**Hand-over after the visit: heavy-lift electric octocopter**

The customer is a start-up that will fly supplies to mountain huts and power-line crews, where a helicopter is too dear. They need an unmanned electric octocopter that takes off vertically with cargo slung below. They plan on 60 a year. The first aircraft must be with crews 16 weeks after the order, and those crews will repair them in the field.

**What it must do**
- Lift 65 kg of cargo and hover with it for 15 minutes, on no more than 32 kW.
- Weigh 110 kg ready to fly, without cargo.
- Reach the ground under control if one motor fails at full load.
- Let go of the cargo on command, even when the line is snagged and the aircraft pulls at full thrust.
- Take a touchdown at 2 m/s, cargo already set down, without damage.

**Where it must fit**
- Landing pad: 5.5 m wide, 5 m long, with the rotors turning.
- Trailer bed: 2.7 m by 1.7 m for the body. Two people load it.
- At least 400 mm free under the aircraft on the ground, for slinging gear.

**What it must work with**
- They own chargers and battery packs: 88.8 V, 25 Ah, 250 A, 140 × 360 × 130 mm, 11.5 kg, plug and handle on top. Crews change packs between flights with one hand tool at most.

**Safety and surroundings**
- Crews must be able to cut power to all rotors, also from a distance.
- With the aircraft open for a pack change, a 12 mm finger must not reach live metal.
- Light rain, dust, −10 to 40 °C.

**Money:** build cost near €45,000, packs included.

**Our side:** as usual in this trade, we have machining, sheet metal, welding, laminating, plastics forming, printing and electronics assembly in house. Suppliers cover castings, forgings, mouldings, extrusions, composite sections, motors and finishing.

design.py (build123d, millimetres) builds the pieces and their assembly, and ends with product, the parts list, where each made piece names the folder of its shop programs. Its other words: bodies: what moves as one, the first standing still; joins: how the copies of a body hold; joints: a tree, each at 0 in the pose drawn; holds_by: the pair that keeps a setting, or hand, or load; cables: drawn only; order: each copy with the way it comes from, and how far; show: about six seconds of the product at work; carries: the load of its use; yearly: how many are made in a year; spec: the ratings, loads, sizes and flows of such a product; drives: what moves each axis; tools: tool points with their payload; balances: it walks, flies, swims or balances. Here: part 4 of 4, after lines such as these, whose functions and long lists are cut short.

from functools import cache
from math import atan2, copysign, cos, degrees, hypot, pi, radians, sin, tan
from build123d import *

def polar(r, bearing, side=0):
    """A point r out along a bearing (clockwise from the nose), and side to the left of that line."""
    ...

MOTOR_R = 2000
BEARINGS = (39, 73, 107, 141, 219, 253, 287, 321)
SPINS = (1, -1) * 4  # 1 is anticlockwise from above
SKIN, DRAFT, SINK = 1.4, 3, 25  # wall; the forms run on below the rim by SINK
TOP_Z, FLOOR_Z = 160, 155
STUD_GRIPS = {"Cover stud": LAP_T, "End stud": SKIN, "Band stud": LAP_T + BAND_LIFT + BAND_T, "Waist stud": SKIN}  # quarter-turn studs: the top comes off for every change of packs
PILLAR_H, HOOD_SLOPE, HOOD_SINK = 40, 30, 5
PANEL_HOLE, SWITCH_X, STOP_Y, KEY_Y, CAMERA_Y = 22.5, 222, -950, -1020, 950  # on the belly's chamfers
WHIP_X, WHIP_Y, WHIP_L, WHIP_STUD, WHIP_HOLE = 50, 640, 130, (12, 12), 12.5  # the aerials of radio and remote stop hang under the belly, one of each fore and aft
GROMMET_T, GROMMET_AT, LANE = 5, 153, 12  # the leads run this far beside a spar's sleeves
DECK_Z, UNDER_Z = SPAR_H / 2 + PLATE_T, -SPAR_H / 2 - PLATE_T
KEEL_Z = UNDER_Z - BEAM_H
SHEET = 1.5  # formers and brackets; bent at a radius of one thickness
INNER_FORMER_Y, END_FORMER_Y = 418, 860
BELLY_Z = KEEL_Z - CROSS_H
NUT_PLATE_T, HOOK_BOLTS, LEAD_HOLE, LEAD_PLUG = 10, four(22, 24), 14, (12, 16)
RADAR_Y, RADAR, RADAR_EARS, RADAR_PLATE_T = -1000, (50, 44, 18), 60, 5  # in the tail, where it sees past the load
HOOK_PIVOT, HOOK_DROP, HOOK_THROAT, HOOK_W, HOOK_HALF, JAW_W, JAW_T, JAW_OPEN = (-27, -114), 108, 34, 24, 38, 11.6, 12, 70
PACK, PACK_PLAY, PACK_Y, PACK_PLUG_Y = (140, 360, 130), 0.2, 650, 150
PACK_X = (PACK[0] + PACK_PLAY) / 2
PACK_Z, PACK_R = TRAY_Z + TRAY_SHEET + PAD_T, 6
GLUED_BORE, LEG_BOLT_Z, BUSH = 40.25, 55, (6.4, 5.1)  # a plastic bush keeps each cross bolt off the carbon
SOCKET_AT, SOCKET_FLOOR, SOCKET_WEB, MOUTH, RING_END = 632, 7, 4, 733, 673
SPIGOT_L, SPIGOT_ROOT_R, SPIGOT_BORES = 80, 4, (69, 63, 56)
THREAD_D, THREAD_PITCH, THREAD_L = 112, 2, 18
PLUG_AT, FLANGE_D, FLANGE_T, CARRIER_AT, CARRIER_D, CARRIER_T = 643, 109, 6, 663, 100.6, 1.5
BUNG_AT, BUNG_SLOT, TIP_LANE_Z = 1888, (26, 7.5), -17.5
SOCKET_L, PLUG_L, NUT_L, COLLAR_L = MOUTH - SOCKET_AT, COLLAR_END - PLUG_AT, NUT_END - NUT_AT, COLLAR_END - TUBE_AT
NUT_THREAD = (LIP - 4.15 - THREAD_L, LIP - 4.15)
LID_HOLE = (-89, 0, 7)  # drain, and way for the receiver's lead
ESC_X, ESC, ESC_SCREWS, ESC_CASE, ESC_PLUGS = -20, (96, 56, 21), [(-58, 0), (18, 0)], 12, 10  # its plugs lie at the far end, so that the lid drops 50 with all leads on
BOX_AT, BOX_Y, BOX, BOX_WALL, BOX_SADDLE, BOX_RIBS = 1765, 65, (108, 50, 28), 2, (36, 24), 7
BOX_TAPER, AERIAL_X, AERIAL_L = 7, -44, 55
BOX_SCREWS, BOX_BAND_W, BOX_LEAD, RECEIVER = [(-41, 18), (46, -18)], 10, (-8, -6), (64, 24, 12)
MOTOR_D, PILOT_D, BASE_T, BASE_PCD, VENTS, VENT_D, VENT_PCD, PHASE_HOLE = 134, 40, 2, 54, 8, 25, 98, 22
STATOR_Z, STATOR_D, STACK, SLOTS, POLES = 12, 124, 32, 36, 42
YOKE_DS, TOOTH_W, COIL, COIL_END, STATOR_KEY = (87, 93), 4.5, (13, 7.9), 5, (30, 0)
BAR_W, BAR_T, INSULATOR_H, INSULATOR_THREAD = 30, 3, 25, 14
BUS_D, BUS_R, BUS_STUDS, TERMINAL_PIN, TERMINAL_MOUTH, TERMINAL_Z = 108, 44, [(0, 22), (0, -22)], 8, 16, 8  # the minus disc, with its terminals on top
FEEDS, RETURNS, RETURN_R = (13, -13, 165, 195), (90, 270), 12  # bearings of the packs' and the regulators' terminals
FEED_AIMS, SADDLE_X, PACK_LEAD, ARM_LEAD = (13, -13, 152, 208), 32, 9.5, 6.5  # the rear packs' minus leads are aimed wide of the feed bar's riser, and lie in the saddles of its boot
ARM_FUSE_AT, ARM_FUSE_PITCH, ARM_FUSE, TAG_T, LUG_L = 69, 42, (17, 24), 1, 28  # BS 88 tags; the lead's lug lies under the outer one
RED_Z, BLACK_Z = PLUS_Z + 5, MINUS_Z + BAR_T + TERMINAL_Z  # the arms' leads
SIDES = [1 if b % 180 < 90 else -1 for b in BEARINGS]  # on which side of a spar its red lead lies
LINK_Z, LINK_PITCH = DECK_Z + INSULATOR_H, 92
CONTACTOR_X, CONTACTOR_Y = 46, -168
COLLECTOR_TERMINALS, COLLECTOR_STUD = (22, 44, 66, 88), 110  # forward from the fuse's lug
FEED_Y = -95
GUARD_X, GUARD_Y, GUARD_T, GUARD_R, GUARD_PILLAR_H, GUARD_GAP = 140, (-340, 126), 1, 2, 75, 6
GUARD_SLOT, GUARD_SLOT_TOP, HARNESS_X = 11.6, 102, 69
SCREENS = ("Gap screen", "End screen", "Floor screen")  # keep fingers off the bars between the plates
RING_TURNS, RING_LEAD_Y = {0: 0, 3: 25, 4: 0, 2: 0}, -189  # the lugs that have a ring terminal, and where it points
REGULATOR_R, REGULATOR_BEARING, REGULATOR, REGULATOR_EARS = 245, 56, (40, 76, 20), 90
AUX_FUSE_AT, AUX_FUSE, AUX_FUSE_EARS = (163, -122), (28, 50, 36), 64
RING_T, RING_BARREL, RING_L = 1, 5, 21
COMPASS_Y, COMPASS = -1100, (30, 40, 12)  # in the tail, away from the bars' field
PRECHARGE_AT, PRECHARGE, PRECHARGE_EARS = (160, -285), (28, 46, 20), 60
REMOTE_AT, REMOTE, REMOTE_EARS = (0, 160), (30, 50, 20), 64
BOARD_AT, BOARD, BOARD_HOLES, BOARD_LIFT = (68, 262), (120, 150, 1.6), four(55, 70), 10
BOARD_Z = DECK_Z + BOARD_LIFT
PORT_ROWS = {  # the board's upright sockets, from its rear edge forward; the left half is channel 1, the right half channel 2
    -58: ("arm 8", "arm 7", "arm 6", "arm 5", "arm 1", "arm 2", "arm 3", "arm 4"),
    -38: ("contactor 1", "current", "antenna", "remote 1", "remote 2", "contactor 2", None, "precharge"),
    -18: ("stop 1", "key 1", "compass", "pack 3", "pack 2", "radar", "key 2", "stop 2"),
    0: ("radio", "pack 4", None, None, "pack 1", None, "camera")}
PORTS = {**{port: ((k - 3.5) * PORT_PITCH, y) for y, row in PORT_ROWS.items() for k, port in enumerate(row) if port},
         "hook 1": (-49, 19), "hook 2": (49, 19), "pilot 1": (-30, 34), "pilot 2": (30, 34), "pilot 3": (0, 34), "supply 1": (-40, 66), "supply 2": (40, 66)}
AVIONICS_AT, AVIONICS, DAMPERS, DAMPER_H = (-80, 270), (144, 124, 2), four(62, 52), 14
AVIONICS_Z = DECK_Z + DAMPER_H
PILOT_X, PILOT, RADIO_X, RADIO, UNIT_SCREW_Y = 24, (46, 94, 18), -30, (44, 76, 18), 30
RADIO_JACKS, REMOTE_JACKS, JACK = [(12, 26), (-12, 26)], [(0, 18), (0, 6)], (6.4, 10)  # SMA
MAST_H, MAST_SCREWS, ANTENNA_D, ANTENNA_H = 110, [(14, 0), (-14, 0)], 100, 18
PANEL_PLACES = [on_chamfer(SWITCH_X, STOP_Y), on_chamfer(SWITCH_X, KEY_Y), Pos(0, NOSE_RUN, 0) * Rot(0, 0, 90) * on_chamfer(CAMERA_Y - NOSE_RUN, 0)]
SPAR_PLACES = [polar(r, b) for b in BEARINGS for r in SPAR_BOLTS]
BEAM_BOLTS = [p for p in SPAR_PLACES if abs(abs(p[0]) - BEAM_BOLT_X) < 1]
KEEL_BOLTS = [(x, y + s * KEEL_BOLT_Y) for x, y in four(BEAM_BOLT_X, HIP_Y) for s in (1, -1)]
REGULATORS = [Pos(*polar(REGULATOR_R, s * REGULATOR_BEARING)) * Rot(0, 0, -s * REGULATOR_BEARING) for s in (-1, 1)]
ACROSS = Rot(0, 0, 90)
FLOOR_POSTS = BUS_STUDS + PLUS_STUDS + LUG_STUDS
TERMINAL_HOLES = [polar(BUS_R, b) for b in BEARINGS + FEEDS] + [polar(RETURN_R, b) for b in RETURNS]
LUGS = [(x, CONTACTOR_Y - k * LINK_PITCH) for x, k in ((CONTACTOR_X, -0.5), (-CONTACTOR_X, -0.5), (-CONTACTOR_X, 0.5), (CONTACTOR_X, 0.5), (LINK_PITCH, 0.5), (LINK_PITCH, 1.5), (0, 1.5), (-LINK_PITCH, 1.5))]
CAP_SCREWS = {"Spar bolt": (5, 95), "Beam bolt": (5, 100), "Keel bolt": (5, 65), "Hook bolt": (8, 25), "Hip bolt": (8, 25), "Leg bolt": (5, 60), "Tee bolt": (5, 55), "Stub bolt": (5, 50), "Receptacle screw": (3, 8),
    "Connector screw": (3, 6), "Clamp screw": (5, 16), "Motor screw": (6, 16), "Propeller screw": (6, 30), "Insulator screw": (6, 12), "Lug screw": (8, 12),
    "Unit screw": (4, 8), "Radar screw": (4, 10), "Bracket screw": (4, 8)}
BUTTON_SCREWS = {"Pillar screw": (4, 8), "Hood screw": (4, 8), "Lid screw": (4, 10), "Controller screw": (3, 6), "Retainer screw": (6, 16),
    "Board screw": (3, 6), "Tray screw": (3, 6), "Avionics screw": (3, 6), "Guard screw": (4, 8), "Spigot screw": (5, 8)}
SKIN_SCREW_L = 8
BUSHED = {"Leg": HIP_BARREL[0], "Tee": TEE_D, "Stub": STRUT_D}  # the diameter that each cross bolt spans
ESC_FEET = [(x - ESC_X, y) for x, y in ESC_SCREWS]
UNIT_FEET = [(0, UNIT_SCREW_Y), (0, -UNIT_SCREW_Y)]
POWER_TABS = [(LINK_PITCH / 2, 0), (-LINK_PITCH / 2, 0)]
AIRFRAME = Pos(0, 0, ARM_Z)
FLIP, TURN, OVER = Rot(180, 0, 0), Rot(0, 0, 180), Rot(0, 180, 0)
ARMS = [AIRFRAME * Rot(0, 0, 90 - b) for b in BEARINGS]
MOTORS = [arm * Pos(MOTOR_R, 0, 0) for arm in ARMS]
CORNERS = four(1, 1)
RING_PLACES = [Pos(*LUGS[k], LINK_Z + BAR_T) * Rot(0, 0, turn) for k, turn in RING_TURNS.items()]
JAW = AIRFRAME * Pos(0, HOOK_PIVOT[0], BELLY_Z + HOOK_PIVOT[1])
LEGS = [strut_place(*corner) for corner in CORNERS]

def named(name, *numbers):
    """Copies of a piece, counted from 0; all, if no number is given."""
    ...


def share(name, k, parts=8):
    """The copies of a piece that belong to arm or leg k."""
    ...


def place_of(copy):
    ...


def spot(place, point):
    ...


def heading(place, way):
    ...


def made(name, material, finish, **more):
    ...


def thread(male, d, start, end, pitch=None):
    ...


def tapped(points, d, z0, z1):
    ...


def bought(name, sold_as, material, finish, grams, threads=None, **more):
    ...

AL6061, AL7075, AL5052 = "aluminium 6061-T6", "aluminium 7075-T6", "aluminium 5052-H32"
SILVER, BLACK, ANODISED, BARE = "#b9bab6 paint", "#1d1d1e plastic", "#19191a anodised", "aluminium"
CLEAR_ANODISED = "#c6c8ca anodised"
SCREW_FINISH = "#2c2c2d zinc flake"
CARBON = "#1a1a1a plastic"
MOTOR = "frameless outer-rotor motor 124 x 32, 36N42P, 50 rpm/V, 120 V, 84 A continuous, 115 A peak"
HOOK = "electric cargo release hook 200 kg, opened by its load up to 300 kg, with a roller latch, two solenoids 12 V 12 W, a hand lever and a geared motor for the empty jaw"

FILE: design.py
PANEL_THREAD = [thread(True, 22, (0, 0, 0), (0, 0, -14), 1.5)]
POWER_THREADS = tapped(POWER_TABS, 8, INSULATOR_H, INSULATOR_H - 8)
PIECES = dict([
    *[made(name, "ASA", SILVER) for name in ("Fore cover", "Aft cover", "Fore belly", "Aft belly")],
    *[made(name, "ASA", BLACK) for name in ("Shoulder A", "Shoulder B", "Antenna cap", "Arm box", "Arm box lid", "Cuff")],
    made("Hood", "PC", "#232425 plastic"), made("Power guard", "PC V0", "#d9731a plastic"), made("Riser boot", "ABS V0", "#d9731a plastic"),
    *[made(name, "PC V0", "#d9731a plastic") for name in SCREENS],
    *[made(name, AL7075, ANODISED) for name in ("Top plate", "Bottom plate", "Collar", "Plug", "Propeller plate", "Leg socket")],
    *[made(name, AL7075, BARE) for name in ("Motor base", "Leg nut plate", "Hook nut plate", "Radar nut plate", "Beam washer")],
    made("Bell", AL6061, "#55565a anodised"),  # unlike 7075, it does not crack under the lasting stress of its shrink fit
    made("Lock nut", AL7075, "#b3202a anodised", threads=[thread(False, THREAD_D, (0, 0, NUT_THREAD[0]), (0, 0, NUT_THREAD[1]), THREAD_PITCH)]),
    made("Socket", AL7075, ANODISED, threads=[thread(True, THREAD_D, (0, 0, SOCKET_L - 1.3), (0, 0, SOCKET_L - THREAD_L), THREAD_PITCH)]),
    *[made(name, AL6061, ANODISED) for name in ("Clamp cap", "Controller lid")],
    *[made(name, AL6061, CLEAR_ANODISED) for name in ("Motor mount", "Bolt sleeve", "Tee", "Tee stub", "Tube liner")],
    *[made(name, AL6061, BARE) for name in ("Leg beam", "Hook beam", "Crush sleeve", "Antenna mast")],
    made("Cross band", AL5052, ANODISED),
    *[made(name, AL5052, BARE) for name in ("Beam", "Inner former", "End former", "Band bracket", "Battery tray", "Switch plate", "Nose frame", "Tail frame", "Connector carrier")],
    *[made(name, "stainless steel 303", "stainless steel") for name in ("Shaft", "Retainer")],
    *[made(name, "copper", "tin") for name in ("Bus disc", "Feed bar", "Contactor bar", "Link bar", "Collector bar")],
    made("Battery pad", "rubber EPDM", "black rubber"), *[made(name, "foam", "black rubber") for name in ("Skid cushion", "Spar grommet", "Tube bung")],
    made("Avionics tray", "phenolic laminate", "dark grey plastic"), made("Hub board", "FR4", "green plastic"),
    # Roll-wrapped carbon tube, which its maker cuts, drills and seals. Its first and last plies are thin glass, and all aluminium on it is anodised, so no metal meets carbon
    bought("Arm tube", "tapered glass-faced carbon tube 106 to 60 x 1, 1150 long", "carbon", CARBON, 462), bought("Spar", "rectangular glass-faced carbon tube 80 x 40 x 1.5, 478 long", "carbon", CARBON, 258),
    *[bought(name, "glass-faced carbon tube 40 x 3, 822 long", "carbon", CARBON, 445) for name in ("Strut A", "Strut B")], bought("Skid", "glass-faced carbon tube 40 x 1.5, 1692 long", "carbon", CARBON, 476),
    *[bought(f"{name} bush", f"insulating tube {BUSH[0]} x {BUSH[1]}, {span - 0.6:g} long", "PA6", "black plastic", 0.6) for name, span in BUSHED.items()],
    bought("Nose seal", "H-section panel seal with an edge grip, 1135 long", "rubber EPDM", "black rubber", 51), bought("Tail seal", "H-section panel seal with an edge grip, 1445 long", "rubber EPDM", "black rubber", 66),
    bought("Stator", MOTOR, "copper", "copper", 1320),
    bought("Magnet ring", MOTOR, "steel", "#55565a paint", 425),
    bought("Wave spring", "wave spring washer 17.3 x 22 for bearing preload, 150 N at height 1, free 1.8", "spring steel", "blackened steel", 0.4),
    bought("Propeller CCW", "carbon propeller 41 x 14 inch, anticlockwise", "carbon", CARBON, 300),
    bought("Propeller CW", "carbon propeller 41 x 14 inch, clockwise", "carbon", CARBON, 300),
    bought("Speed controller", "potted sensorless speed controller module 150 V 150 A with opto-coupled throttle input", "aluminium", "dark grey plastic", 280, tapped(ESC_FEET, 3, 0, 6)),
    bought("Arm receptacle", "keyed floating blind-mate receptacle, 2 x 150 A and 5 signal poles", "PA6", "orange plastic", 40),
    bought("Arm connector", "keyed blind-mate connector, 2 x 150 A and 5 signal poles", "PA6", "orange plastic", 40),
    bought("Ball plunger", "spring ball plunger M4 x 6", "stainless steel", "stainless steel", 0.5, [thread(True, 4, (0, 0, 6.3), (0, 0, 0))]),
    bought("Band clamp", "stainless band clamp 10 x 0.6", "stainless steel", "blackened steel", 10, flexible=True),
    bought("Receiver", "diversity radio receiver 5 V 0.3 W", "plastic", "blue plastic", 18), bought("Aerial", "stub aerial 2.4 GHz, 55 long", "plastic", "black plastic", 1),
    *[bought(name, f"panel whip aerial {band} with an SMA jack, on an M12 stud", "plastic", "black plastic", 22, [thread(True, 12, (0, 0, 0), (0, 0, 1 - WHIP_STUD[1]), 1)])
      for name, band in (("Stop aerial", "868 MHz"), ("Radio aerial", "2.4 GHz"))],
    bought("Aerial nut", "panel nut M12 x 1", "PA6", "black plastic", 0.5, [thread(False, 12, (0, 0, 0), (0, 0, 4), 1)]),
    bought("Battery", "lithium polymer battery 24S 88.8 V 25 Ah 250 A with 300 A fuse, protection, thermistor and CAN", "plastic", "#3a3d42 plastic", 11500),
    bought("Battery plug", "keyed latching battery plug, 2 x 250 A and 4 signal poles", "PA6", "yellow plastic", 60),
    bought("Battery strap", "webbing strap 25 with cam buckle, 2500 N", "fabric", "black fabric", 55),
    bought("Contactor", "sealed DC contactor 500 A, 1500 A peak, with auxiliary contact, coil 12 V 2 W", "plastic", "black plastic", 430, POWER_THREADS),
    bought("Service disconnect", "battery disconnect switch 150 V 600 A, 1000 A for 60 s, with extension shaft and knob", "plastic", "red plastic", 450, POWER_THREADS),
    bought("Main fuse", "fuse 160 V 800 A in its holder", "plastic", "grey plastic", 180, POWER_THREADS),
    bought("Arm fuse", "fast fuse BS 88, 150 V DC 125 A, with bolted tags", "ceramic", "white plastic", 30),
    bought("Cable lug", "crimp cable lug M6 for 10 mm2", "copper", "tin", 9),
    bought("Auxiliary fuse", "fuse block 125 V, four separate ways of 5 A", "plastic", "black plastic", 45),
    bought("Ring terminal", "crimp ring terminal M8 for 1.5 mm2", "copper", "tin", 2),
    bought("Precharge unit", "precharge relay with resistor 47 ohm, coil 12 V 1 W", "aluminium", "aluminium", 60),
    bought("Regulator", "DC converter 150 V to 12 V 5 A", "aluminium", "aluminium", 95),
    bought("Current sensor", "busbar Hall current sensor 1000 A, 5 V", "plastic", "blue plastic", 10),
    bought("Bus terminal", "press-fit busbar terminal with keyed right-angle plug, 250 A", "brass", "orange plastic", 16),
    bought("Insulator", "standoff insulator M6 x 25, male and female", "plastic", "red plastic", 16, [thread(True, 6, (0, 0, 0), (0, 0, 1 - INSULATOR_THREAD)), *tapped([(0, 0)], 6, INSULATOR_H, INSULATOR_H - INSULATOR_THREAD)]),
    bought("Flight controller", "flight controller 5 V 3 W with two supply inputs, six serial ports, three inertial sensors and barometer", "plastic", "orange plastic", 80, tapped(UNIT_FEET, 3, 0, 6)),
    bought("Radio", "command, telemetry and video radio 12 V 4 W with Ethernet", "aluminium", "dark grey plastic", 90, tapped(UNIT_FEET, 3, 0, 6)),
    bought("Antenna", "satellite receiver with antenna 5 V 0.5 W", "plastic", "white plastic", 110, tapped([(0, 0)], 8, 0, 12)),
    bought("Compass", "compass sensor 5 V 0.2 W with CAN", "plastic", "black plastic", 16),
    bought("Radar", "radar altimeter 12 V 1.5 W", "plastic", "black plastic", 60),
    bought("Camera", "panel camera 12 V 2 W with Ethernet, on an M22 barrel", "aluminium", "black plastic", 45, PANEL_THREAD),
    bought("Stop button", "latching emergency stop switch 22 mm, two poles, 24 V 3 A", "plastic", "red plastic", 40, PANEL_THREAD),
    bought("Arming switch", "key switch 22 mm, two poles, 24 V 3 A", "plastic", "steel", 40, PANEL_THREAD),
    bought("Remote stop", "flight termination radio receiver 12 V 0.5 W with two aerial jacks and two break contacts", "plastic", "yellow plastic", 45),
    bought("Panel nut", "panel nut M22 x 1.5", "PA6", "black plastic", 2, [thread(False, 22, (0, 0, 0), (0, 0, 5), 1.5)]),
    bought("Cargo hook", HOOK, "aluminium", "#c8a018 paint", 510), bought("Hook jaw", HOOK, "steel", "steel", 90),
    bought("Damper", "vibration damper 13 x 14, M3 male and female", "steel", "black rubber", 3, [thread(True, 3, (0, 0, 0), (0, 0, -5)), *tapped([(0, 0)], 3, DAMPER_H, DAMPER_H - 5)]),
    bought("Hood pillar", "hexagon spacer M4 x 40", "aluminium", "aluminium", 4, tapped([(0, 0)], 4, 0, 8) + tapped([(0, 0)], 4, PILLAR_H, PILLAR_H - 8)),
    bought("Guard pillar", "hexagon spacer M4 x 75, male and female", "PA6", "white plastic", 3.5, [thread(True, 4, (0, 0, 0), (0, 0, -6)), *tapped([(0, 0)], 4, GUARD_PILLAR_H, GUARD_PILLAR_H - 8)]),
    bought("Board spacer", "hexagon spacer M3 x 10, male and female", "brass", "brass", 2, [thread(True, 3, (0, 0, 0), (0, 0, -5)), *tapped([(0, 0)], 3, BOARD_LIFT, BOARD_LIFT - 6)]),
    bought("Beam grommet", "push-in grommet 14 x 8 for a wall of 5", "rubber", "black rubber", 1), bought("Lid grommet", "push-in grommet 7 x 5", "rubber", "black rubber", 0.3),
    bought("Skid buffer", "rubber end cap for 40 mm tube", "rubber", "black rubber", 14),
    bought("Band seal", "self-adhesive closed-cell foam tape 25 x 2", "foam", "black rubber", 4),
    *[bought(name, f"captive quarter-turn stud 5 for a grip of {grip + SHEET:.1f}", "steel", SCREW_FINISH if name == "Band stud" else "zinc steel", 2.7) for name, grip in STUD_GRIPS.items()],
    bought("Stud receptacle", "self-clinching quarter-turn receptacle 5 with spring cam", "steel", "zinc steel", 2),
    # Every screw that has no nylon nut carries a locking patch on its thread; none of them is undone between flights
    bought("Skin screw", f"flanged button screw M5 x {SKIN_SCREW_L}", "steel", "zinc steel", 2, [thread(True, 5, (0, 0, 0), (0, 0, -SKIN_SCREW_L))]),
    ("Key pin", {"bought": "ISO2338 6x10", "finish": "blackened steel"}),
    *[(name, {"bought": f"ISO4762 M{d}x{length}", "finish": SCREW_FINISH}) for name, (d, length) in CAP_SCREWS.items()],
    *[(name, {"bought": f"ISO7380 M{d}x{length}", "finish": SCREW_FINISH}) for name, (d, length) in BUTTON_SCREWS.items()],
    *[(name, {"bought": sold_as}) for sold_as, names in {
        "BEARING 6003": ("Bearing outer ring", "Bearing inner ring"), "ORING 100x2": ("O-ring",), "TAPPING 2.9x9.5": ("Cap screw", "Box screw"),
        "CLINCH M5": ("Skin nut",), "CLINCH M4": ("Unit nut",), "CLINCH M3": ("Board nut", "Carrier nut"), "STUD M6x12": ("Fuse stud",),
        "ISO2338 4x6": ("Collar pin", "Clamp pin"), "ISO2338 3x12": ("Stator pin",),
        "ISO7040 M6": ("Insulator nut", "Fuse nut"), "ISO7040 M5": ("Spar nut", "Keel nut", "Leg nut", "Tee nut", "Stub nut")}.items() for name in names],
])

EIGHT = range(8)
PROPELLERS = [f"Propeller {'CCW' if SPINS[k] > 0 else 'CW'}-{k // 2 + 1}" for k in EIGHT]
STRUTS = [f"Strut {'AB'[k % 2]}-{k // 2 + 1}" for k in range(4)]
SHOULDERS = ["Shoulder A-1", "Shoulder B-2", "Shoulder B-1", "Shoulder A-2"]  # right upper and lower, left upper and lower
FORMERS = named("Inner former") + named("End former")
BRACKETS, STUDS = named("Band bracket"), [stud for name in STUD_GRIPS for stud in named(name)]
FRAMES = ["Nose frame-1", "Tail frame-1"]
CLINCHED = {**{host: share("Stud receptacle", k) + share("Skin nut", k) for k, host in (*enumerate(FORMERS), *enumerate(FRAMES, 6))},
            **{host: share("Skin nut" if k > 1 else "Stud receptacle", 4 + k % 2) for k, host in enumerate(BRACKETS)},
            **{host: share("Carrier nut", k) for k, host in enumerate(named("Connector carrier"))},
            "Bottom plate-1": named("Unit nut")[:4], "Top plate-1": named("Unit nut")[4:] + named("Board nut")}
TERMINALS = {"Bus disc-1": named("Bus terminal")[:len(TERMINAL_HOLES)], "Collector bar-1": named("Bus terminal")[len(TERMINAL_HOLES):]}
TURNING = ("Bell", "Magnet ring", "Shaft", "Bearing inner ring", "Wave spring", "Retainer", "Retainer screw", "Propeller plate", "Propeller screw")


def joined(first, second, how, parts=8):
    return [[a, b, how] for k in range(parts) for a in share(first, k, parts) for b in share(second, k, parts)]


JOINS = [
    # TIG welds
    *[[beam, member, "weld"] for beam in named("Beam") for member in FORMERS + named("Hook beam") + named("Battery tray")],
    *[[frame, former, "weld"] for frame, former in zip(FRAMES, named("End former"))], *joined("Tee stub", "Tee", "weld", 4),
    # Structural epoxy. The plates are bonded as well as bolted: friction alone would let each arm's 9 kN slip
    *[[spar, plate, "glue"] for spar in named("Spar") for plate in ("Top plate-1", "Bottom plate-1")],
    *[[sleeve, f"Spar-{k // 3 + 1}", "glue"] for k, sleeve in enumerate(named("Bolt sleeve")[:len(SPAR_PLACES)])],
    *joined("Spar", "Socket", "glue"), *joined("Socket", "Cuff", "glue"), *joined("Arm tube", "Tube liner", "glue"),
    *joined("Plug", "Connector carrier", "glue"), *joined("Plug", "Arm tube", "glue"), *joined("Collar", "Arm tube", "glue"), *joined("Collar", "Collar pin", "glue"),
    *joined("Bell", "Magnet ring", "glue"), *joined("Motor base", "Stator", "glue"),
    *[[s, end, "glue"] for name in ("Leg socket", "Tee stub") for s, end in zip(STRUTS, named(name))], *joined("Skid", "Tee", "glue", 2),
    *[[plate, f"Leg beam-{1 + (sy < 0)}", "glue"] for plate, (sx, sy) in zip(named("Leg nut plate"), CORNERS)],
    *joined("Leg nut plate", "Crush sleeve", "glue", 4), ["Hook nut plate-1", "Hook beam-1", "glue"], ["Radar nut plate-1", "Aft belly-1", "glue"],
    # Elastic glue, and tape under pads and sensors
    *[[SHOULDERS[k // 4 * 2 + half], f"Cuff-{k + 1}", "glue"] for k in EIGHT for half in (0, 1)], *joined("Skid", "Skid cushion", "glue", 2),
    *[[shoulder, host, "glue"] for shoulder, bracket in zip(SHOULDERS[::2], BRACKETS) for host in (bracket, *named("Inner former"))],
    ["Antenna cap-1", "Fore cover-1", "glue"], *joined("Cross band", "Band seal", "glue", 1), ["Band seal-2", "Aft cover-1", "glue"],
    *joined("Battery tray", "Battery pad", "glue", 2), *joined("Arm box", "Receiver", "glue", 4), *joined("Arm box", "Aerial", "glue", 4),
    *[[f"{end} seal-1", f"{end} frame-1", "glue"] for end in ("Nose", "Tail")], [*SHOULDERS[:2], "glue"], [*SHOULDERS[2:], "glue"],
    *[[screen, "Bottom plate-1", "glue"] for name in SCREENS for screen in named(name)],
    ["Riser boot-1", "Feed bar-1", "glue"], ["Current sensor-1", "Feed bar-1", "glue"], ["Compass-1", "Aft belly-1", "glue"],
    *[[f"Arm box-{k}", f"Arm tube-{k}", "glue"] for k in range(1, 5)],
    *[[f"Band clamp-{k}", f"Arm tube-{k}", "clamp"] for k in range(1, 5)], *joined("Clamp cap", "Arm tube", "clamp"), *joined("Motor mount", "Arm tube", "clamp"),
    *[[stud, receptacle, "snap"] for stud, receptacle in zip(STUDS, named("Stud receptacle"))],  # over the cam's hump into its detent
    # The straps are buckled, not knotted
    *[[strap, held, "tie"] for k in (0, 1) for strap in share("Battery strap", k, 2) for held in (f"Battery tray-{k + 1}", *named("Battery", k, 3 - k))],
    *joined("Battery", "Battery plug", "press", 4),  # pushed home by hand and held by the plug's own latch
    *joined("Bell", "Shaft", "press"),  # shrunk in, 0.03 tight: the bell at 120 C, before it has its magnets, and the shaft from dry ice leave 0.04 of play
    *[[nut, host, "press"] for host, nuts in CLINCHED.items() for nut in nuts], *[[terminal, bar, "press"] for bar, terminals in TERMINALS.items() for terminal in terminals],
    *joined("Socket", "Key pin", "press"), *joined("Clamp cap", "Clamp pin", "press"), *joined("Motor base", "Stator pin", "press"),
    *joined("Motor base", "Bearing outer ring", "press"), *joined("Feed bar", "Fuse stud", "press", 1),
    *joined("Skid", "Skid buffer", "press", 2), *joined("Spar", "Spar grommet", "press"), *joined("Tube liner", "Tube bung", "press"),
    *joined("Hook beam", "Beam grommet", "press", 1), *[[f"Controller lid-{k}", f"Lid grommet-{k}", "press"] for k in range(1, 5)],
]


def put(copies, way=(0, 0, 1), travel=60):
    return [{"put": list(copies), "from": list(way), "travel": travel}]


def fit(copies, travel=30, side=1):
    """Each copy comes in along its own z; those that come the same way share a step."""
    ways = {}
    for copy in copies:
        ways.setdefault(tuple(heading(place_of(copy.lstrip("@")), (0, 0, side))), []).append(copy)
    return [step for way, some in ways.items() for step in put(some, way, travel)]


def group(name, first, *steps):
    return [{"group": name, "steps": [{"put": list(first)}, *[step for some in steps for step in some]]}]


RAISE, LOWER = (0, 0, -1), (0, 0, 1)


def socket_steps(k):
    of = lambda name: share(name, k)
    return group(f"spar {k + 1}", of("Spar"), fit(of("Socket"), SPIGOT_L + 10), fit(of("Spigot screw")), fit(named("Bolt sleeve", *range(3 * k, 3 * k + 3)), 90), fit(of("Key pin")), fit(of("Cuff"), 100),
                 fit(of("Arm receptacle"), 120), fit(of("Receptacle screw"), 110), fit(of("Spar grommet"), 15, -SIDES[k]))


def quarter_turn(stud):
    place = place_of(stud)
    return [{**step, "turn": {"at": spot(place, (0, 0, 0)), "axis": step["from"], "angle": 90}} for step in fit([stud])]


def arm_steps(k):
    of, n, outward = lambda name: share(name, k), k + 1, heading(ARMS[k], (1, 0, 0))
    lower, upper = zip(of("Bearing outer ring"), of("Bearing inner ring"))
    box = [f"Arm box-{n}"]
    return [
        *group(f"bell {n}", of("Bell"), put(of("Shaft"), LOWER, 70), put(of("Magnet ring"), RAISE)),
        *group(f"motor {n}", of("Motor base"), put(lower, RAISE), put(upper), put(of("Wave spring")), put(of("Stator pin")), put(of("Stator")),
               put([f"@bell {n}"]), put(of("Retainer"), RAISE), fit(of("Retainer screw"))),
        *group(f"lid {n}", of("Controller lid"), put(of("Speed controller")), fit(of("Controller screw")), fit(named("Lid grommet")[k:n], 10)),
        *group(f"pod {n}", of("Motor mount"), put([f"@motor {n}"]), fit(of("Motor screw"), 60)),
        *group(f"tube {n}", of("Arm tube"), fit(of("Tube liner"), 1160, -1)),
        *group(f"cap {n}", of("Clamp cap"), fit(of("Clamp pin"))),
        *(group(f"box {n}", box, put([f"Receiver-{n}"]), fit([f"Aerial-{n}"]), put([f"Arm box lid-{n}"]), fit(share("Box screw", k, 4))) if k < 4 else []),
        *group(f"arm {n}", of("Plug"), fit(["@" + of("Connector carrier")[0]], 40, -1), fit(of("Arm connector"), 60, -1), fit(of("Connector screw"), 40), fit(of("O-ring"), 40, -1),
               fit(of("Lock nut"), 170), put([f"@tube {n}"], outward, 90), fit(of("Collar"), 1160), fit(of("Collar pin")), fit(of("Tube bung"), 20),
               put([f"@pod {n}"], RAISE, 130), put([f"@cap {n}"]), fit(of("Clamp screw")),
               put([f"@lid {n}"], RAISE), fit(of("Lid screw")),  # all leads are plugged in while the lid hangs open
               put([f"@box {n}"], heading(ARMS[k], (0, 1, 0))) + [{"put": [f"Band clamp-{n}"], "in_place": "opened"}] if k < 4 else []),
        *put([f"@arm {n}"], outward, 110), *fit(of("Ball plunger")),  # eight turns of the lock nut draw the arm home
    ]


def gear_steps(side):
    legs = (0, 1) if side > 0 else (3, 2)
    steps, skid = [], 0 if side > 0 else 1
    for k in legs:
        of = lambda name: share(name, k, 4)
        steps += group(f"foot {k + 1}", of("Tee"), put(of("Tee stub"), heading(LEGS[k], (1, 0, 0))))
        steps += group(f"leg {k + 1}", [STRUTS[k]], put([f"@foot {k + 1}"], heading(LEGS[k], (-1, 0, 0)), 90), fit(of("Stub bush"), 60), fit(of("Stub bolt"), 60), fit(of("Stub nut")),
                       fit(of("Leg socket"), 110, -1), fit(of("Leg bush"), 70), fit(of("Leg bolt"), 70), fit(of("Leg nut")))
    cushions = share("Skid cushion", skid, 2)
    steps += group(f"gear {skid + 1}", named("Skid", skid), put(cushions[1:2], (0, 1, 0), 960), put(cushions[:1], (0, 1, 0), 540), put(cushions[2:], (0, -1, 0), 540),
                   *[put([f"@leg {k + 1}"], (0, CORNERS[k][1], 0), 330) for k in legs], fit(named("Tee bush", *legs), 70), fit(named("Tee bolt", *legs), 70), fit(named("Tee nut", *legs)), fit(named("Skid buffer", *legs)))
    return steps + put([f"@gear {skid + 1}"], RAISE) + fit([bolt for k in legs for bolt in share("Hip bolt", k, 4)])


ORDER = [
    *[step for host, nuts in CLINCHED.items() for step in group(host, [host], fit(nuts, 10))],
    *put(["Beam-1"]),
    *put(["@" + name for name in FORMERS], (-1, 0, 0), 100), *put(named("Battery tray"), (-1, 0, 0), 40), *put(["Beam-2"], (-1, 0, 0), 100),
    *put(["@" + FRAMES[0]], (0, 1, 0), 40), *put(["@" + FRAMES[1]], (0, -1, 0), 40), *put(named("Hook beam"), RAISE), *put(named("Hook nut plate"), (1, 0, 0), 230),
    *[step for k in range(4) for step in group(f"hip plate {k + 1}", named("Leg nut plate", k), put(share("Crush sleeve", k, 4)))],
    *[step for k in (0, 1) for step in group(f"leg beam {k + 1}", named("Leg beam", k), put([f"@hip plate {k + 1}"], (1, 0, 0), 140), put([f"@hip plate {4 - k}"], (-1, 0, 0), 140))],
    *[step for washer, (x, _) in zip(named("Beam washer")[len(BEAM_BOLTS):], KEEL_BOLTS) for step in put([washer], (copysign(1, -x), 0, 0), 40)],
    *put(["@leg beam 1", "@leg beam 2"], RAISE), *fit(named("Keel bolt"), 80), *[{"put": [nut], "path": [[0, 0, 15], [copysign(40, -x), 0, 0]]} for nut, (x, _) in zip(named("Keel nut"), KEEL_BOLTS)],
    *fit(named("Beam grommet"), 10), *put(named("Battery pad")),
    *group("minus disc", ["Bus disc-1"], fit(TERMINALS["Bus disc-1"])), *group("plus ring", ["Feed bar-1"], fit(named("Fuse stud"), 20, -1)),
    *group("floor", ["@Bottom plate-1"], put(named("Insulator")[:len(FLOOR_POSTS)]), fit(named("Insulator screw")[:len(FLOOR_POSTS)]), put(named("Insulator")[len(FLOOR_POSTS):-1]), put(named("Floor screen"), RAISE)),
    *put(["@floor"], LOWER, 200),
    *[step for k in EIGHT for step in socket_steps(k)], *put([f"@spar {k + 1}" for k in EIGHT], LOWER, 220), *put(named("Gap screen") + named("End screen"), LOWER, 200),
    *put(named("Bolt sleeve")[len(SPAR_PLACES):], LOWER, 200),
    *group("deck", ["@Top plate-1"], put(named("Insulator")[-1:]), fit(named("Insulator screw")[-1:])),
    *put(["@deck"], LOWER, 120), *fit(named("Spar bolt") + named("Beam bolt"), 110), *fit(named("Beam washer")[:len(BEAM_BOLTS)], 20), *fit(named("Spar nut"), 20),
    *put(named("Contactor")), {"put": ["@plus ring"], "path": [[0, 0, 50], [0, -15, 0], [0, 0, 90]]},
    {"put": ["Riser boot-1"], "path": [[0, -12, 0], [0, 0, 8], [60, 0, 0], [0, 14, 0], [0, 0, 100]]}, *put(["@minus disc"], LOWER, 120), *fit(named("Insulator nut")[:-1], 100),
    *[{"put": [lug], "path": [[0, 0, 25], [*polar(-20, b), 0], [0, 0, 75]]} for lug, b in zip(named("Cable lug"), BEARINGS)],
    *put(named("Arm fuse"), LOWER, 100), *fit(named("Fuse nut"), 100), *put(["Service disconnect-1"], LOWER, 240),
    *put(["Main fuse-1", "Auxiliary fuse-1", "Precharge unit-1", "Remote stop-1", "Antenna mast-1", *named("Regulator")]), *fit(named("Unit screw")),
    *group("collector", ["Collector bar-1"], fit(TERMINALS["Collector bar-1"])),
    *put(["@collector", "Link bar-1", "Contactor bar-1"]), *put(named("Ring terminal")), *fit(named("Lug screw") + named("Insulator nut", 4)), *put(["Current sensor-1"], (0, 1, 0), 10),
    *fit(named("Guard pillar")), *put(["Power guard-1"], LOWER, 120), *fit(named("Guard screw")),
    *fit(["@" + name for name in BRACKETS]), *fit(named("Bracket screw")),
    *fit(named("Board spacer") + named("Damper")), *put(["Hub board-1"]), *fit(named("Board screw")),
    *group("avionics", ["Avionics tray-1"], put(["Flight controller-1", "Radio-1"]), fit(named("Avionics screw"))),
    *put(["@avionics"]), *fit(named("Tray screw")), *put(["Antenna-1"]),
    *put(SHOULDERS[::2], LOWER, 170), *put(SHOULDERS[1::2], RAISE, 170),
    *group("aft belly", ["Aft belly-1"], fit(["Switch plate-1"], 30, -1), fit(["Stop button-1", "Arming switch-1"], 50), fit(named("Panel nut", 0, 1), 45), put(["Compass-1", "Radar nut plate-1"]),
           put(["Radar-1", "Stop aerial-2", "Radio aerial-2"], RAISE), fit(named("Radar screw") + named("Aerial nut", 1, 2))),
    *group("fore belly", ["Fore belly-1"], fit(["Camera-1"], 50), fit(named("Panel nut", 2), 45), put(["Stop aerial-1", "Radio aerial-1"], RAISE), fit(named("Aerial nut", 0, 3))),
    {"put": ["Nose seal-1", "Tail seal-1"], "in_place": "wound"},
    *put(["@fore belly", "@aft belly"], RAISE, 300), *fit(named("Skin screw")),
    *put(["Cargo hook-1", "Hook jaw-1"], RAISE), *fit(named("Hook bolt")),
    *gear_steps(1), *gear_steps(-1),
    *[step for k in EIGHT for step in arm_steps(k)],
    *[step for pack in named("Battery") for step in put([pack], LOWER, 280)],
    {"put": named("Battery strap"), "in_place": "threaded"}, *fit(named("Battery plug")),
    *group("fore cover", ["Fore cover-1"], put(["Antenna cap-1", *named("Hood pillar")]), fit(named("Cap screw") + named("Pillar screw")), put(["Hood-1"]), fit(named("Hood screw"))),
    *group("aft cover", ["Aft cover-1"], put(named("Band seal", 1)), put(["Cross band-1"]), put(named("Band seal", 0), RAISE)),
    *put(["@fore cover"], LOWER, 200), *put(["@aft cover"], LOWER, 200), *[step for stud in STUDS for step in quarter_turn(stud)],
    *put(PROPELLERS), *put(named("Propeller plate")), *fit(named("Propeller screw"), 40),
]


def cable(d, colour, corners, frame=AIRFRAME):
    """A lead in straight runs, which turns at each corner on a radius of four diameters."""
    points = [Vector(p) for p in corners]
    ways = [(b - a).normalized() for a, b in zip(points, points[1:])]
    through = [(points[0], ways[0])]
    for p, u, v in zip(points[1:], ways, ways[1:]):
        reach = 4 * d * tan(radians(u.get_angle(v)) / 2)
        through += [(p - u * reach, u), (p + v * reach, v)] if reach > 2 else [(p, u + v)]
    through.append((points[-1], ways[-1]))
    return {"d": d, "finish": f"{colour} rubber", "through": [["airframe", spot(frame, p), heading(frame, way)] for p, way in through]}


def port_at(port):
    return tuple(a + b for a, b in zip(PORTS[port], BOARD_AT))


def from_board(port, z, *corners, d=3):
    """A multicore lead that rises from its socket on the hub board to z."""
    return cable(d, "grey", [(*port_at(port), BOARD_Z + BOARD[2]), (*port_at(port), z), *corners])


def into_guard(port, side, tier, *corners, d=3):
    """Through a slot in the guard's front, where the leads lie one above the other; corners without a height stay in their tier."""
    z = 72 + 5 * tier
    entry = [(side * HARNESS_X, y) for y in (150, 100)[:1 + (tier > 0)]]
    return from_board(port, z, *[(*p, z)[:3] for p in (*entry, *corners)], d=d)


def arm_cables(k):
    bearing, side, n = BEARINGS[k], SIDES[k], k + 1
    socket, plug, controller = SOCKET_AT + SOCKET_FLOOR - SOCKET_WEB - 14, CARRIER_AT + 16, ESC_X + ESC[0] / 2 - 3 - ESC_PLUGS
    on_arm = lambda r, left, z: (*polar(r, bearing, left), z)
    in_spar = lambda left, z, pole: [on_arm(420, side * left, z), on_arm(570, 0, pole), on_arm(socket, 0, pole)]
    in_tube = lambda pole, left, over: [on_arm(plug, 0, pole), on_arm(760, 0, pole), on_arm(1000, left, pole), on_arm(1780, left, TIP_LANE_Z),
                                        *[on_arm(MOTOR_R + x, y, TIP_LANE_Z) for x, y in ((-80, left), (-54, over), (controller, over))]]
    tier, drop = min(k, 7 - k), on_arm(124, side * LANE, BLACK_Z)
    leads = [into_guard(f"arm {n}", 1 if k < 4 else -1, tier, drop[:2], drop, *in_spar(LANE, BLACK_Z, 9)),
             cable(ARM_LEAD, "red", [on_arm(ARM_FUSE_AT + ARM_FUSE_PITCH + LUG_L, side * LANE, RED_Z), *in_spar(LANE, RED_Z, -8)]),  # 10 mm2
             cable(ARM_LEAD, "black", [on_arm(BUS_R + TERMINAL_MOUTH, 0, BLACK_Z), on_arm(85, 0, BLACK_Z), on_arm(135, -side * LANE, BLACK_Z), *in_spar(-LANE, BLACK_Z, 1)]),
             cable(ARM_LEAD, "red", in_tube(-8, 8, 22)), cable(ARM_LEAD, "black", in_tube(1, 0, 12.5)), cable(3, "grey", in_tube(9, -9, -18))]
    leads += [cable(5, colour, [(controller, y, TIP_LANE_Z), (-VENT_PCD / 2, y, TIP_LANE_Z), (-VENT_PCD / 2, y, STATOR_Z - COIL_END)], MOTORS[k]) for colour, y in (("yellow", -5.2), ("blue", 0), ("black", 5.2))]
    if k < 4:
        y, z, hole = BOX_Y + BOX_LEAD[0], BOX_LEAD[1], MOTOR_R + LID_HOLE[0]
        leads.append(cable(2.4, "black", [(BOX_AT - RECEIVER[0] / 2, y, z), (BOX_AT + AERIAL_X, y, z)], ARMS[k]))
        leads.append(cable(2.4, "black", [(BOX_AT + RECEIVER[0] / 2, y, z), (1835, y, z), (1860, 42, -50), (hole, 0, -50), (hole, 0, -26), (MOTOR_R + ESC_X - ESC[0] / 2, 0, -26)], ARMS[k]))
    return leads


DROP_Y, HARNESS_Z, CHANNEL_X = 360, 122, 160
DROPS = (*PORT_ROWS[-18], "camera", "hook 1", "hook 2")


def under_deck(port, z, *corners):
    """From the board down past the front edge of the plates to z; corners without a height stay there."""
    x, high = 64 + 6 * DROPS.index(port), HARNESS_Z if port in PORT_ROWS[-18] else HARNESS_Z - 8
    return from_board(port, high, (x, DROP_Y, high), (x, DROP_Y, z), (x, DROP_Y + copysign(32, corners[0][1] - DROP_Y), z), *[(*p, z)[:3] for p in corners])


def along_beam(port, side, tier, y, *corners):
    """Aft inside a beam's channel to y, clear of the packs."""
    return under_deck(port, -63 - 5 * tier, (side * CHANNEL_X, 240), (side * CHANNEL_X, y), *corners)

def pack_cables(k):
    sx, sy = CORNERS[k]
    y, z, bar = sy * (PACK_Y - PACK_PLUG_Y - 15), PACK_Z + PACK[2] + 13, LINK_Z + BAR_T + TERMINAL_Z
    plus, data, minus = sx * (PACK_X + 17), sx * PACK_X, sx * (PACK_X - 17)
    slot, feed, lane = LUGS[7][1] + COLLECTOR_TERMINALS[(2, 1, 0, 3)[k]], (0, 2, 3, 1)[k], -200 if sx > 0 else -186
    pin, way = Vector(*polar(BUS_R, FEEDS[feed]), BLACK_Z), Vector(polar(1, FEED_AIMS[feed]))
    to_disc = [pin + way * 156] if sy > 0 else [(sx * SADDLE_X, -170, BLACK_Z), pin + way * ((sx * SADDLE_X - pin.X) / way.X)]
    across = [(plus, sy * 388, bar), (lane, sy * 388, bar)] if sx > 0 else [(lane, sy * 352, bar - 8)]
    to_plug = [(data, sy * 462, z), (data, y, z)]
    return [  # 25 mm2
        cable(PACK_LEAD, "red", [(plus, y, z), (plus, sy * (470 if sx > 0 else 432), z), *across, (lane, slot, bar), (LUGS[7][0] - TERMINAL_MOUTH, slot, bar)]),
        cable(PACK_LEAD, "black", [(minus, y, z), (minus, sy * 450, z), (minus, sy * 370, BLACK_Z), *to_disc, pin + way * TERMINAL_MOUTH]),
        from_board(f"pack {k + 1}", 92, (sx * 45, 330, 92), (sx * 45, 400, 92), *to_plug) if sy > 0 else under_deck(f"pack {k + 1}", -78, (data, -372), (data, -372, z), *to_plug)]


def from_fuse(sx, sy, z=94):
    """Up from one of the four ways of the fuse block."""
    return [(AUX_FUSE_AT[0] + 7 * sx, AUX_FUSE_AT[1] + 15 * sy, z) for z in (DECK_Z + AUX_FUSE[2], z)]


def from_ring(k, *corners):
    start = spot(RING_PLACES[k], (RING_L, 0, RING_BARREL / 2))
    return cable(3, "red", [start, *[(*p, start[2])[:3] for p in corners]])


def onto(x, y, z, high):
    return [(x, y, high), (x, y, z)]


def regulator_cables(k):
    s = 2 * k - 1
    top = lambda across, high: onto(*spot(REGULATORS[k], (s * across, 28, 0))[:2], DECK_Z + REGULATOR[2], high)
    feed = [*from_fuse(1, 1), (170, 60, 94), *top(0, 94)] if k else [*from_fuse(-1, 1, 110), (156, 136, 110), (-190, 136, 110), *top(0, 110)]
    return [cable(3, "red", feed),
            cable(3, "black", [(s * (RETURN_R + TERMINAL_MOUTH), 0, BLACK_Z), (s * 245, 0, BLACK_Z), (s * 245, 0, 80), *top(13, 80)]),
            from_board(f"supply {k + 1}", 102, (s * 190, port_at("supply 1")[1], 102), *top(-13, 102), d=5)]


def panel_back(k, beside=0):
    """Into the back of a unit on the belly."""
    return [tuple(Vector(spot(OVER * PANEL_PLACES[k], (0, 0, z))) + Vector(beside, 0) * (k == 2) + Vector(0, beside) * (k < 2)) for z in (-75, -40)]


def on_tray(x, y, high):
    """Onto the top of the flight controller or the radio."""
    return onto(AVIONICS_AT[0] + x, AVIONICS_AT[1] + y, AVIONICS_Z + AVIONICS[2] + PILOT[2], high)


def coax(jack, high, side, end):
    """From a jack down past the front edge of the plates, through a former, and under a battery tray to its aerial."""
    x, y, low, under = side * WHIP_X, end * (INNER_FORMER_Y + 24), UNDER_Z - 12 + 4 * end, KEEL_Z - 24
    turn = [(x, DROP_Y - 60, low)] if end < 0 else []
    return cable(3, "black", [jack, (*jack[:2], high), (jack[0], DROP_Y, high), (jack[0], DROP_Y, low), *turn, (x, y, low), (x, y, under), *onto(x, end * WHIP_Y, WHIP_STUD[1] - FLOOR_Z, under)])


PRECHARGE_TOP = DECK_Z + PRECHARGE[2]
# Rails
#   88.8 V (100.8 charged), 360 A in loaded hover and 900 A peak: four packs, each with its own 300 A fuse > collector bar > 800 A fuse > 600 A service disconnect
#     > two 500 A contactors side by side, either of which carries the hover > feed bar, with the current sensor > eight 125 A arm fuses; all returns go to the minus disc.
#     Each arm takes 45 A, 112 A peak, by a red and a black lead through its spar, connector and tube to its 150 V 150 A controller, and by three phase leads to its stator.
#     These leads are 10 mm2 in silicone for 200 C: they warm by 16 K in the hover, and by 115 K at their fuse's 125 A.
#     A short in an arm blows that arm's fuse alone, on a fortieth of the main fuse's I2t.
#   88.8 V, 5 A: each of the fuse block's four ways has a lug of its own. Lugs 3 and 4, on the contactor bar, feed the regulators. The precharge unit lies across
#     the contactors, from lug 2 on the contactor bar to lug 0 on the feed bar, through the other two ways.
#   12 V and 5 V, twice: each regulator feeds one half of the hub board through a 3 A fuse; each half has its own 5 V converter, supplies one of the flight controller's
#     two inputs, and works one contactor and one of the hook's solenoids. Every other lead leaves the board through a resettable fuse of its own.
#     Channel 1, 12 V 2.1 A: radio, hook; 5 V: packs 3 and 4, satellite antenna, compass, current sensor.
#     Channel 2, 12 V 2.1 A: camera, radar, precharge relay, hook; 5 V: packs 1 and 2.
#     Both channels, each through a fuse and a diode, 4.6 V 0.35 A: all eight controllers and the four receivers, so that either channel alone keeps every arm alive.
#   The flight controller only closes the contactors: each then holds itself by its auxiliary contact. One pole each of the key switch, the stop button and the remote stop
#     lies in series with each coil, so any of the three takes the power off all eight drives. With the rotors turning it is the remote stop that is used.
#   Each socket has its own throttle line, from both plugs of the flight controller through a resistor and a buffer to the controller's opto-coupler, so no arm carries an address.
#     Each buffer is fed from both coils' lines, behind the three switches, through two diodes and a resistor of its own. So a stop ends all throttle signals even if a contactor
#     has welded shut, but one open pole ends none; the controllers are set to stop their motors without a signal.
#     Each controller's telemetry comes back on a core of its own to a multiplexer, by which the flight controller listens to one socket at a time.
#     Each receiver has a fifth core, which passes the controller's plug, and a serial port of its own. CAN at 125 kbit/s, which bears the stubs, serves only packs, antenna, compass and radar.
#   Radio and remote stop each have two aerials under the belly, on coaxial leads.
#   The rotors have no brakes or encoders: each controller finds its rotor's angle from the phases.
#   The leads' small plugs, sleeves and ties are left out
CABLES = [
    *[lead for k in EIGHT for lead in arm_cables(k)], *[lead for k in range(4) for lead in pack_cables(k)], *regulator_cables(0), *regulator_cables(1),
    from_board("pilot 1", 100, *on_tray(PILOT_X + 12, 28, 100), d=5), from_board("pilot 2", 109, (50, 310, 109), *on_tray(PILOT_X - 8, 40, 109), d=5),
    from_board("pilot 3", 116, (68, 284, 116), *on_tray(PILOT_X + 16, -8, 116), d=4),
    *[coax(spot(Pos(*AVIONICS_AT, AVIONICS_Z + AVIONICS[2] + RADIO[2] + JACK[1]), (RADIO_X + x, y)), 107, -1, end) for (x, y), end in zip(RADIO_JACKS, (1, -1))],
    *[coax(spot(Pos(*REMOTE_AT, DECK_Z + REMOTE[2] + JACK[1]) * ACROSS, jack), 124, 1, end) for jack, end in zip(REMOTE_JACKS, (-1, 1))],
    from_board("radio", 104, (-30, 244, 104), *on_tray(RADIO_X + 10, -26, 104)),
    cable(3, "grey", [*on_tray(PILOT_X - 12, -36, 92)[::-1], *on_tray(RADIO_X + 14, -34, 92)]),
    cable(4, "blue", [*on_tray(RADIO_X, 0, 112)[::-1], *onto(AVIONICS_AT[0] + RADIO_X, DROP_Y, -68, 112), (-CHANNEL_X, 395, -68), (-CHANNEL_X, 900, -68), *panel_back(2, -4)]),
    under_deck("camera", -68, (CHANNEL_X, 400), (CHANNEL_X, 900), *panel_back(2, 4)),
    along_beam("stop 1", -1, 0, STOP_Y + 45, *panel_back(0, 4)), along_beam("stop 2", 1, 0, -900, (-150, STOP_Y - 4, -52), *panel_back(0, -4)),
    along_beam("key 1", -1, 1, KEY_Y + 45, *panel_back(1, 4)), along_beam("key 2", 1, 1, -930, (-150, KEY_Y - 4, -52), *panel_back(1, -4)),
    along_beam("compass", -1, 2, -900, *onto(0, COMPASS_Y, SKIN - FLOOR_Z + COMPASS[2], -90)),
    along_beam("radar", 1, 2, -900, *onto(0, RADAR_Y, LEAD_PLUG[1] - FLOOR_Z, -90)),
    *[under_deck(f"hook {n}", -87, (x, 0), (x, 0, BELLY_Z + LEAD_PLUG[1])) for n, x in ((1, -2), (2, 2))],
    from_board("antenna", 130, (25, 110, 130), (25, 110, DECK_Z + MAST_H)),
    *[from_board(f"remote {n}", 106, *onto(12 * n - 4, REMOTE_AT[1], DECK_Z + REMOTE[2], 106)) for n in (1, 2)],
    *[into_guard(f"contactor {n}", s, 4, (s * CONTACTOR_X, -60), (s * CONTACTOR_X, CONTACTOR_Y + 27)) for n, s in ((1, -1), (2, 1))],
    into_guard("current", -1, 5, (0, FEED_Y + 6), (0, FEED_Y + 6, DECK_Z + 19), d=3),
    from_board("precharge", 102, (148, 150, 102), (148, -230, 102), *onto(PRECHARGE_AT[0] - 7, PRECHARGE_AT[1] + 15, PRECHARGE_TOP, 102)),
    from_ring(0, (AUX_FUSE_AT[0] - AUX_FUSE[0] / 2, LUGS[0][1])),
    from_ring(1, (100, RING_LEAD_Y), (AUX_FUSE_AT[0] - 7, RING_LEAD_Y), (AUX_FUSE_AT[0] - 7, AUX_FUSE_AT[1] - AUX_FUSE[1] / 2)),
    from_ring(2, (AUX_FUSE_AT[0] + 7, LUGS[4][1]), (AUX_FUSE_AT[0] + 7, AUX_FUSE_AT[1] - AUX_FUSE[1] / 2)),
    from_ring(3, (-12, LUGS[2][1]), (18, LUGS[2][1], 87), (AUX_FUSE_AT[0], LUGS[2][1], 87), (AUX_FUSE_AT[0], -190, 87), (AUX_FUSE_AT[0], -164), (AUX_FUSE_AT[0], AUX_FUSE_AT[1] - AUX_FUSE[1] / 2)),
    cable(3, "red", [*from_fuse(1, -1), *onto(PRECHARGE_AT[0] + 7, PRECHARGE_AT[1] - 15, PRECHARGE_TOP, 94)]),
    cable(3, "red", [*from_fuse(-1, -1), *onto(PRECHARGE_AT[0], PRECHARGE_AT[1], PRECHARGE_TOP, 94)]),
]

product = {
    "name": "Heavy-lift electric octocopter",
    "yearly": 60,
    "pieces": PIECES,
    # The arms stand locked; for transport each comes off by its red nut
    "bodies": {"airframe": ["Bottom plate-1"], **{f"rotor {k + 1}": [PROPELLERS[k], *[copy for name in TURNING for copy in share(name, k)]] for k in EIGHT}, "jaw": ["Hook jaw-1"]},
    "joins": JOINS,
    "joints": [*[{"name": f"rotor {k + 1}", "type": "hinge", "on": "airframe", "moves": f"rotor {k + 1}", "at": spot(MOTORS[k], (0, 0, STATOR_Z + STACK / 2)), "axis": [0, 0, SPINS[k]]} for k in EIGHT],
               {"name": "hook", "type": "hinge", "on": "airframe", "moves": "jaw", "at": spot(JAW, (0, 0, 0)), "axis": [-1, 0, 0], "range": [0, JAW_OPEN], "holds_by": ["Cargo hook-1", "Hook jaw-1"]}],
    # Direct drive at 0.19 N m per A: 16 N m at 84 A, which is 11 A/mm2 in the air-cooled winding, and 22 N m at 115 A.
    # Loaded hover asks 11.9 N m at 2810 rpm for 235 N, 75% of the rating; the peak gives 430 N at 3800 rpm, 1.8 times the weight.
    # With one rotor out the hardest-worked motors give 17 N m, which they bear for the minutes that it takes to land; with the load let go, 11 N m.
    "drives": [*[{"joint": f"rotor {k + 1}", "by": share("Stator", k) + share("Magnet ring", k), "rated": 16, "peak": 22, "speed": 3800 * 6, "brake": False} for k in EIGHT],
               {"joint": "hook", "by": ["Cargo hook-1", "Hook jaw-1"], "rated": 8, "peak": 12, "speed": 45, "brake": True}],  # the latch carries the load; the motor only swings the empty jaw, and freewheels as a load opens it
    "tools": [{"on": "Cargo hook-1", "at": spot(AIRFRAME, (0, 0, BELLY_Z - HOOK_DROP)), "payload_kg": 65}],
    "balances": True,
    "carries": [{"on": ["Hook jaw-1"], "newtons": 640}],
    "cables": CABLES,
    "order": ORDER,
    "show": [{"move": {"hook": JAW_OPEN}, "seconds": 1.6}, {"move": {"hook": 0}, "seconds": 1.6},
             *[{"move": {f"rotor {k + 1}": angle for k in EIGHT}, "seconds": seconds, "steady": True} for angle, seconds in ((180, 0.8), (720, 1.2), (2520, 2.4))]],
    # With its 65 kg it takes off at 191.7 kg and hovers on 32.2 kW; 15 minutes leave a tenth of the packs' 8.9 kWh.
    "spec": {"grams": 110000, "volts": 88.8, "watts": 32000, "run_hours": 0.25,
             "loads": [{"on": f"Motor base-{k + 1}", "newtons": 430, "way": [0, 0, 1]} for k in (0, 1)]},
}
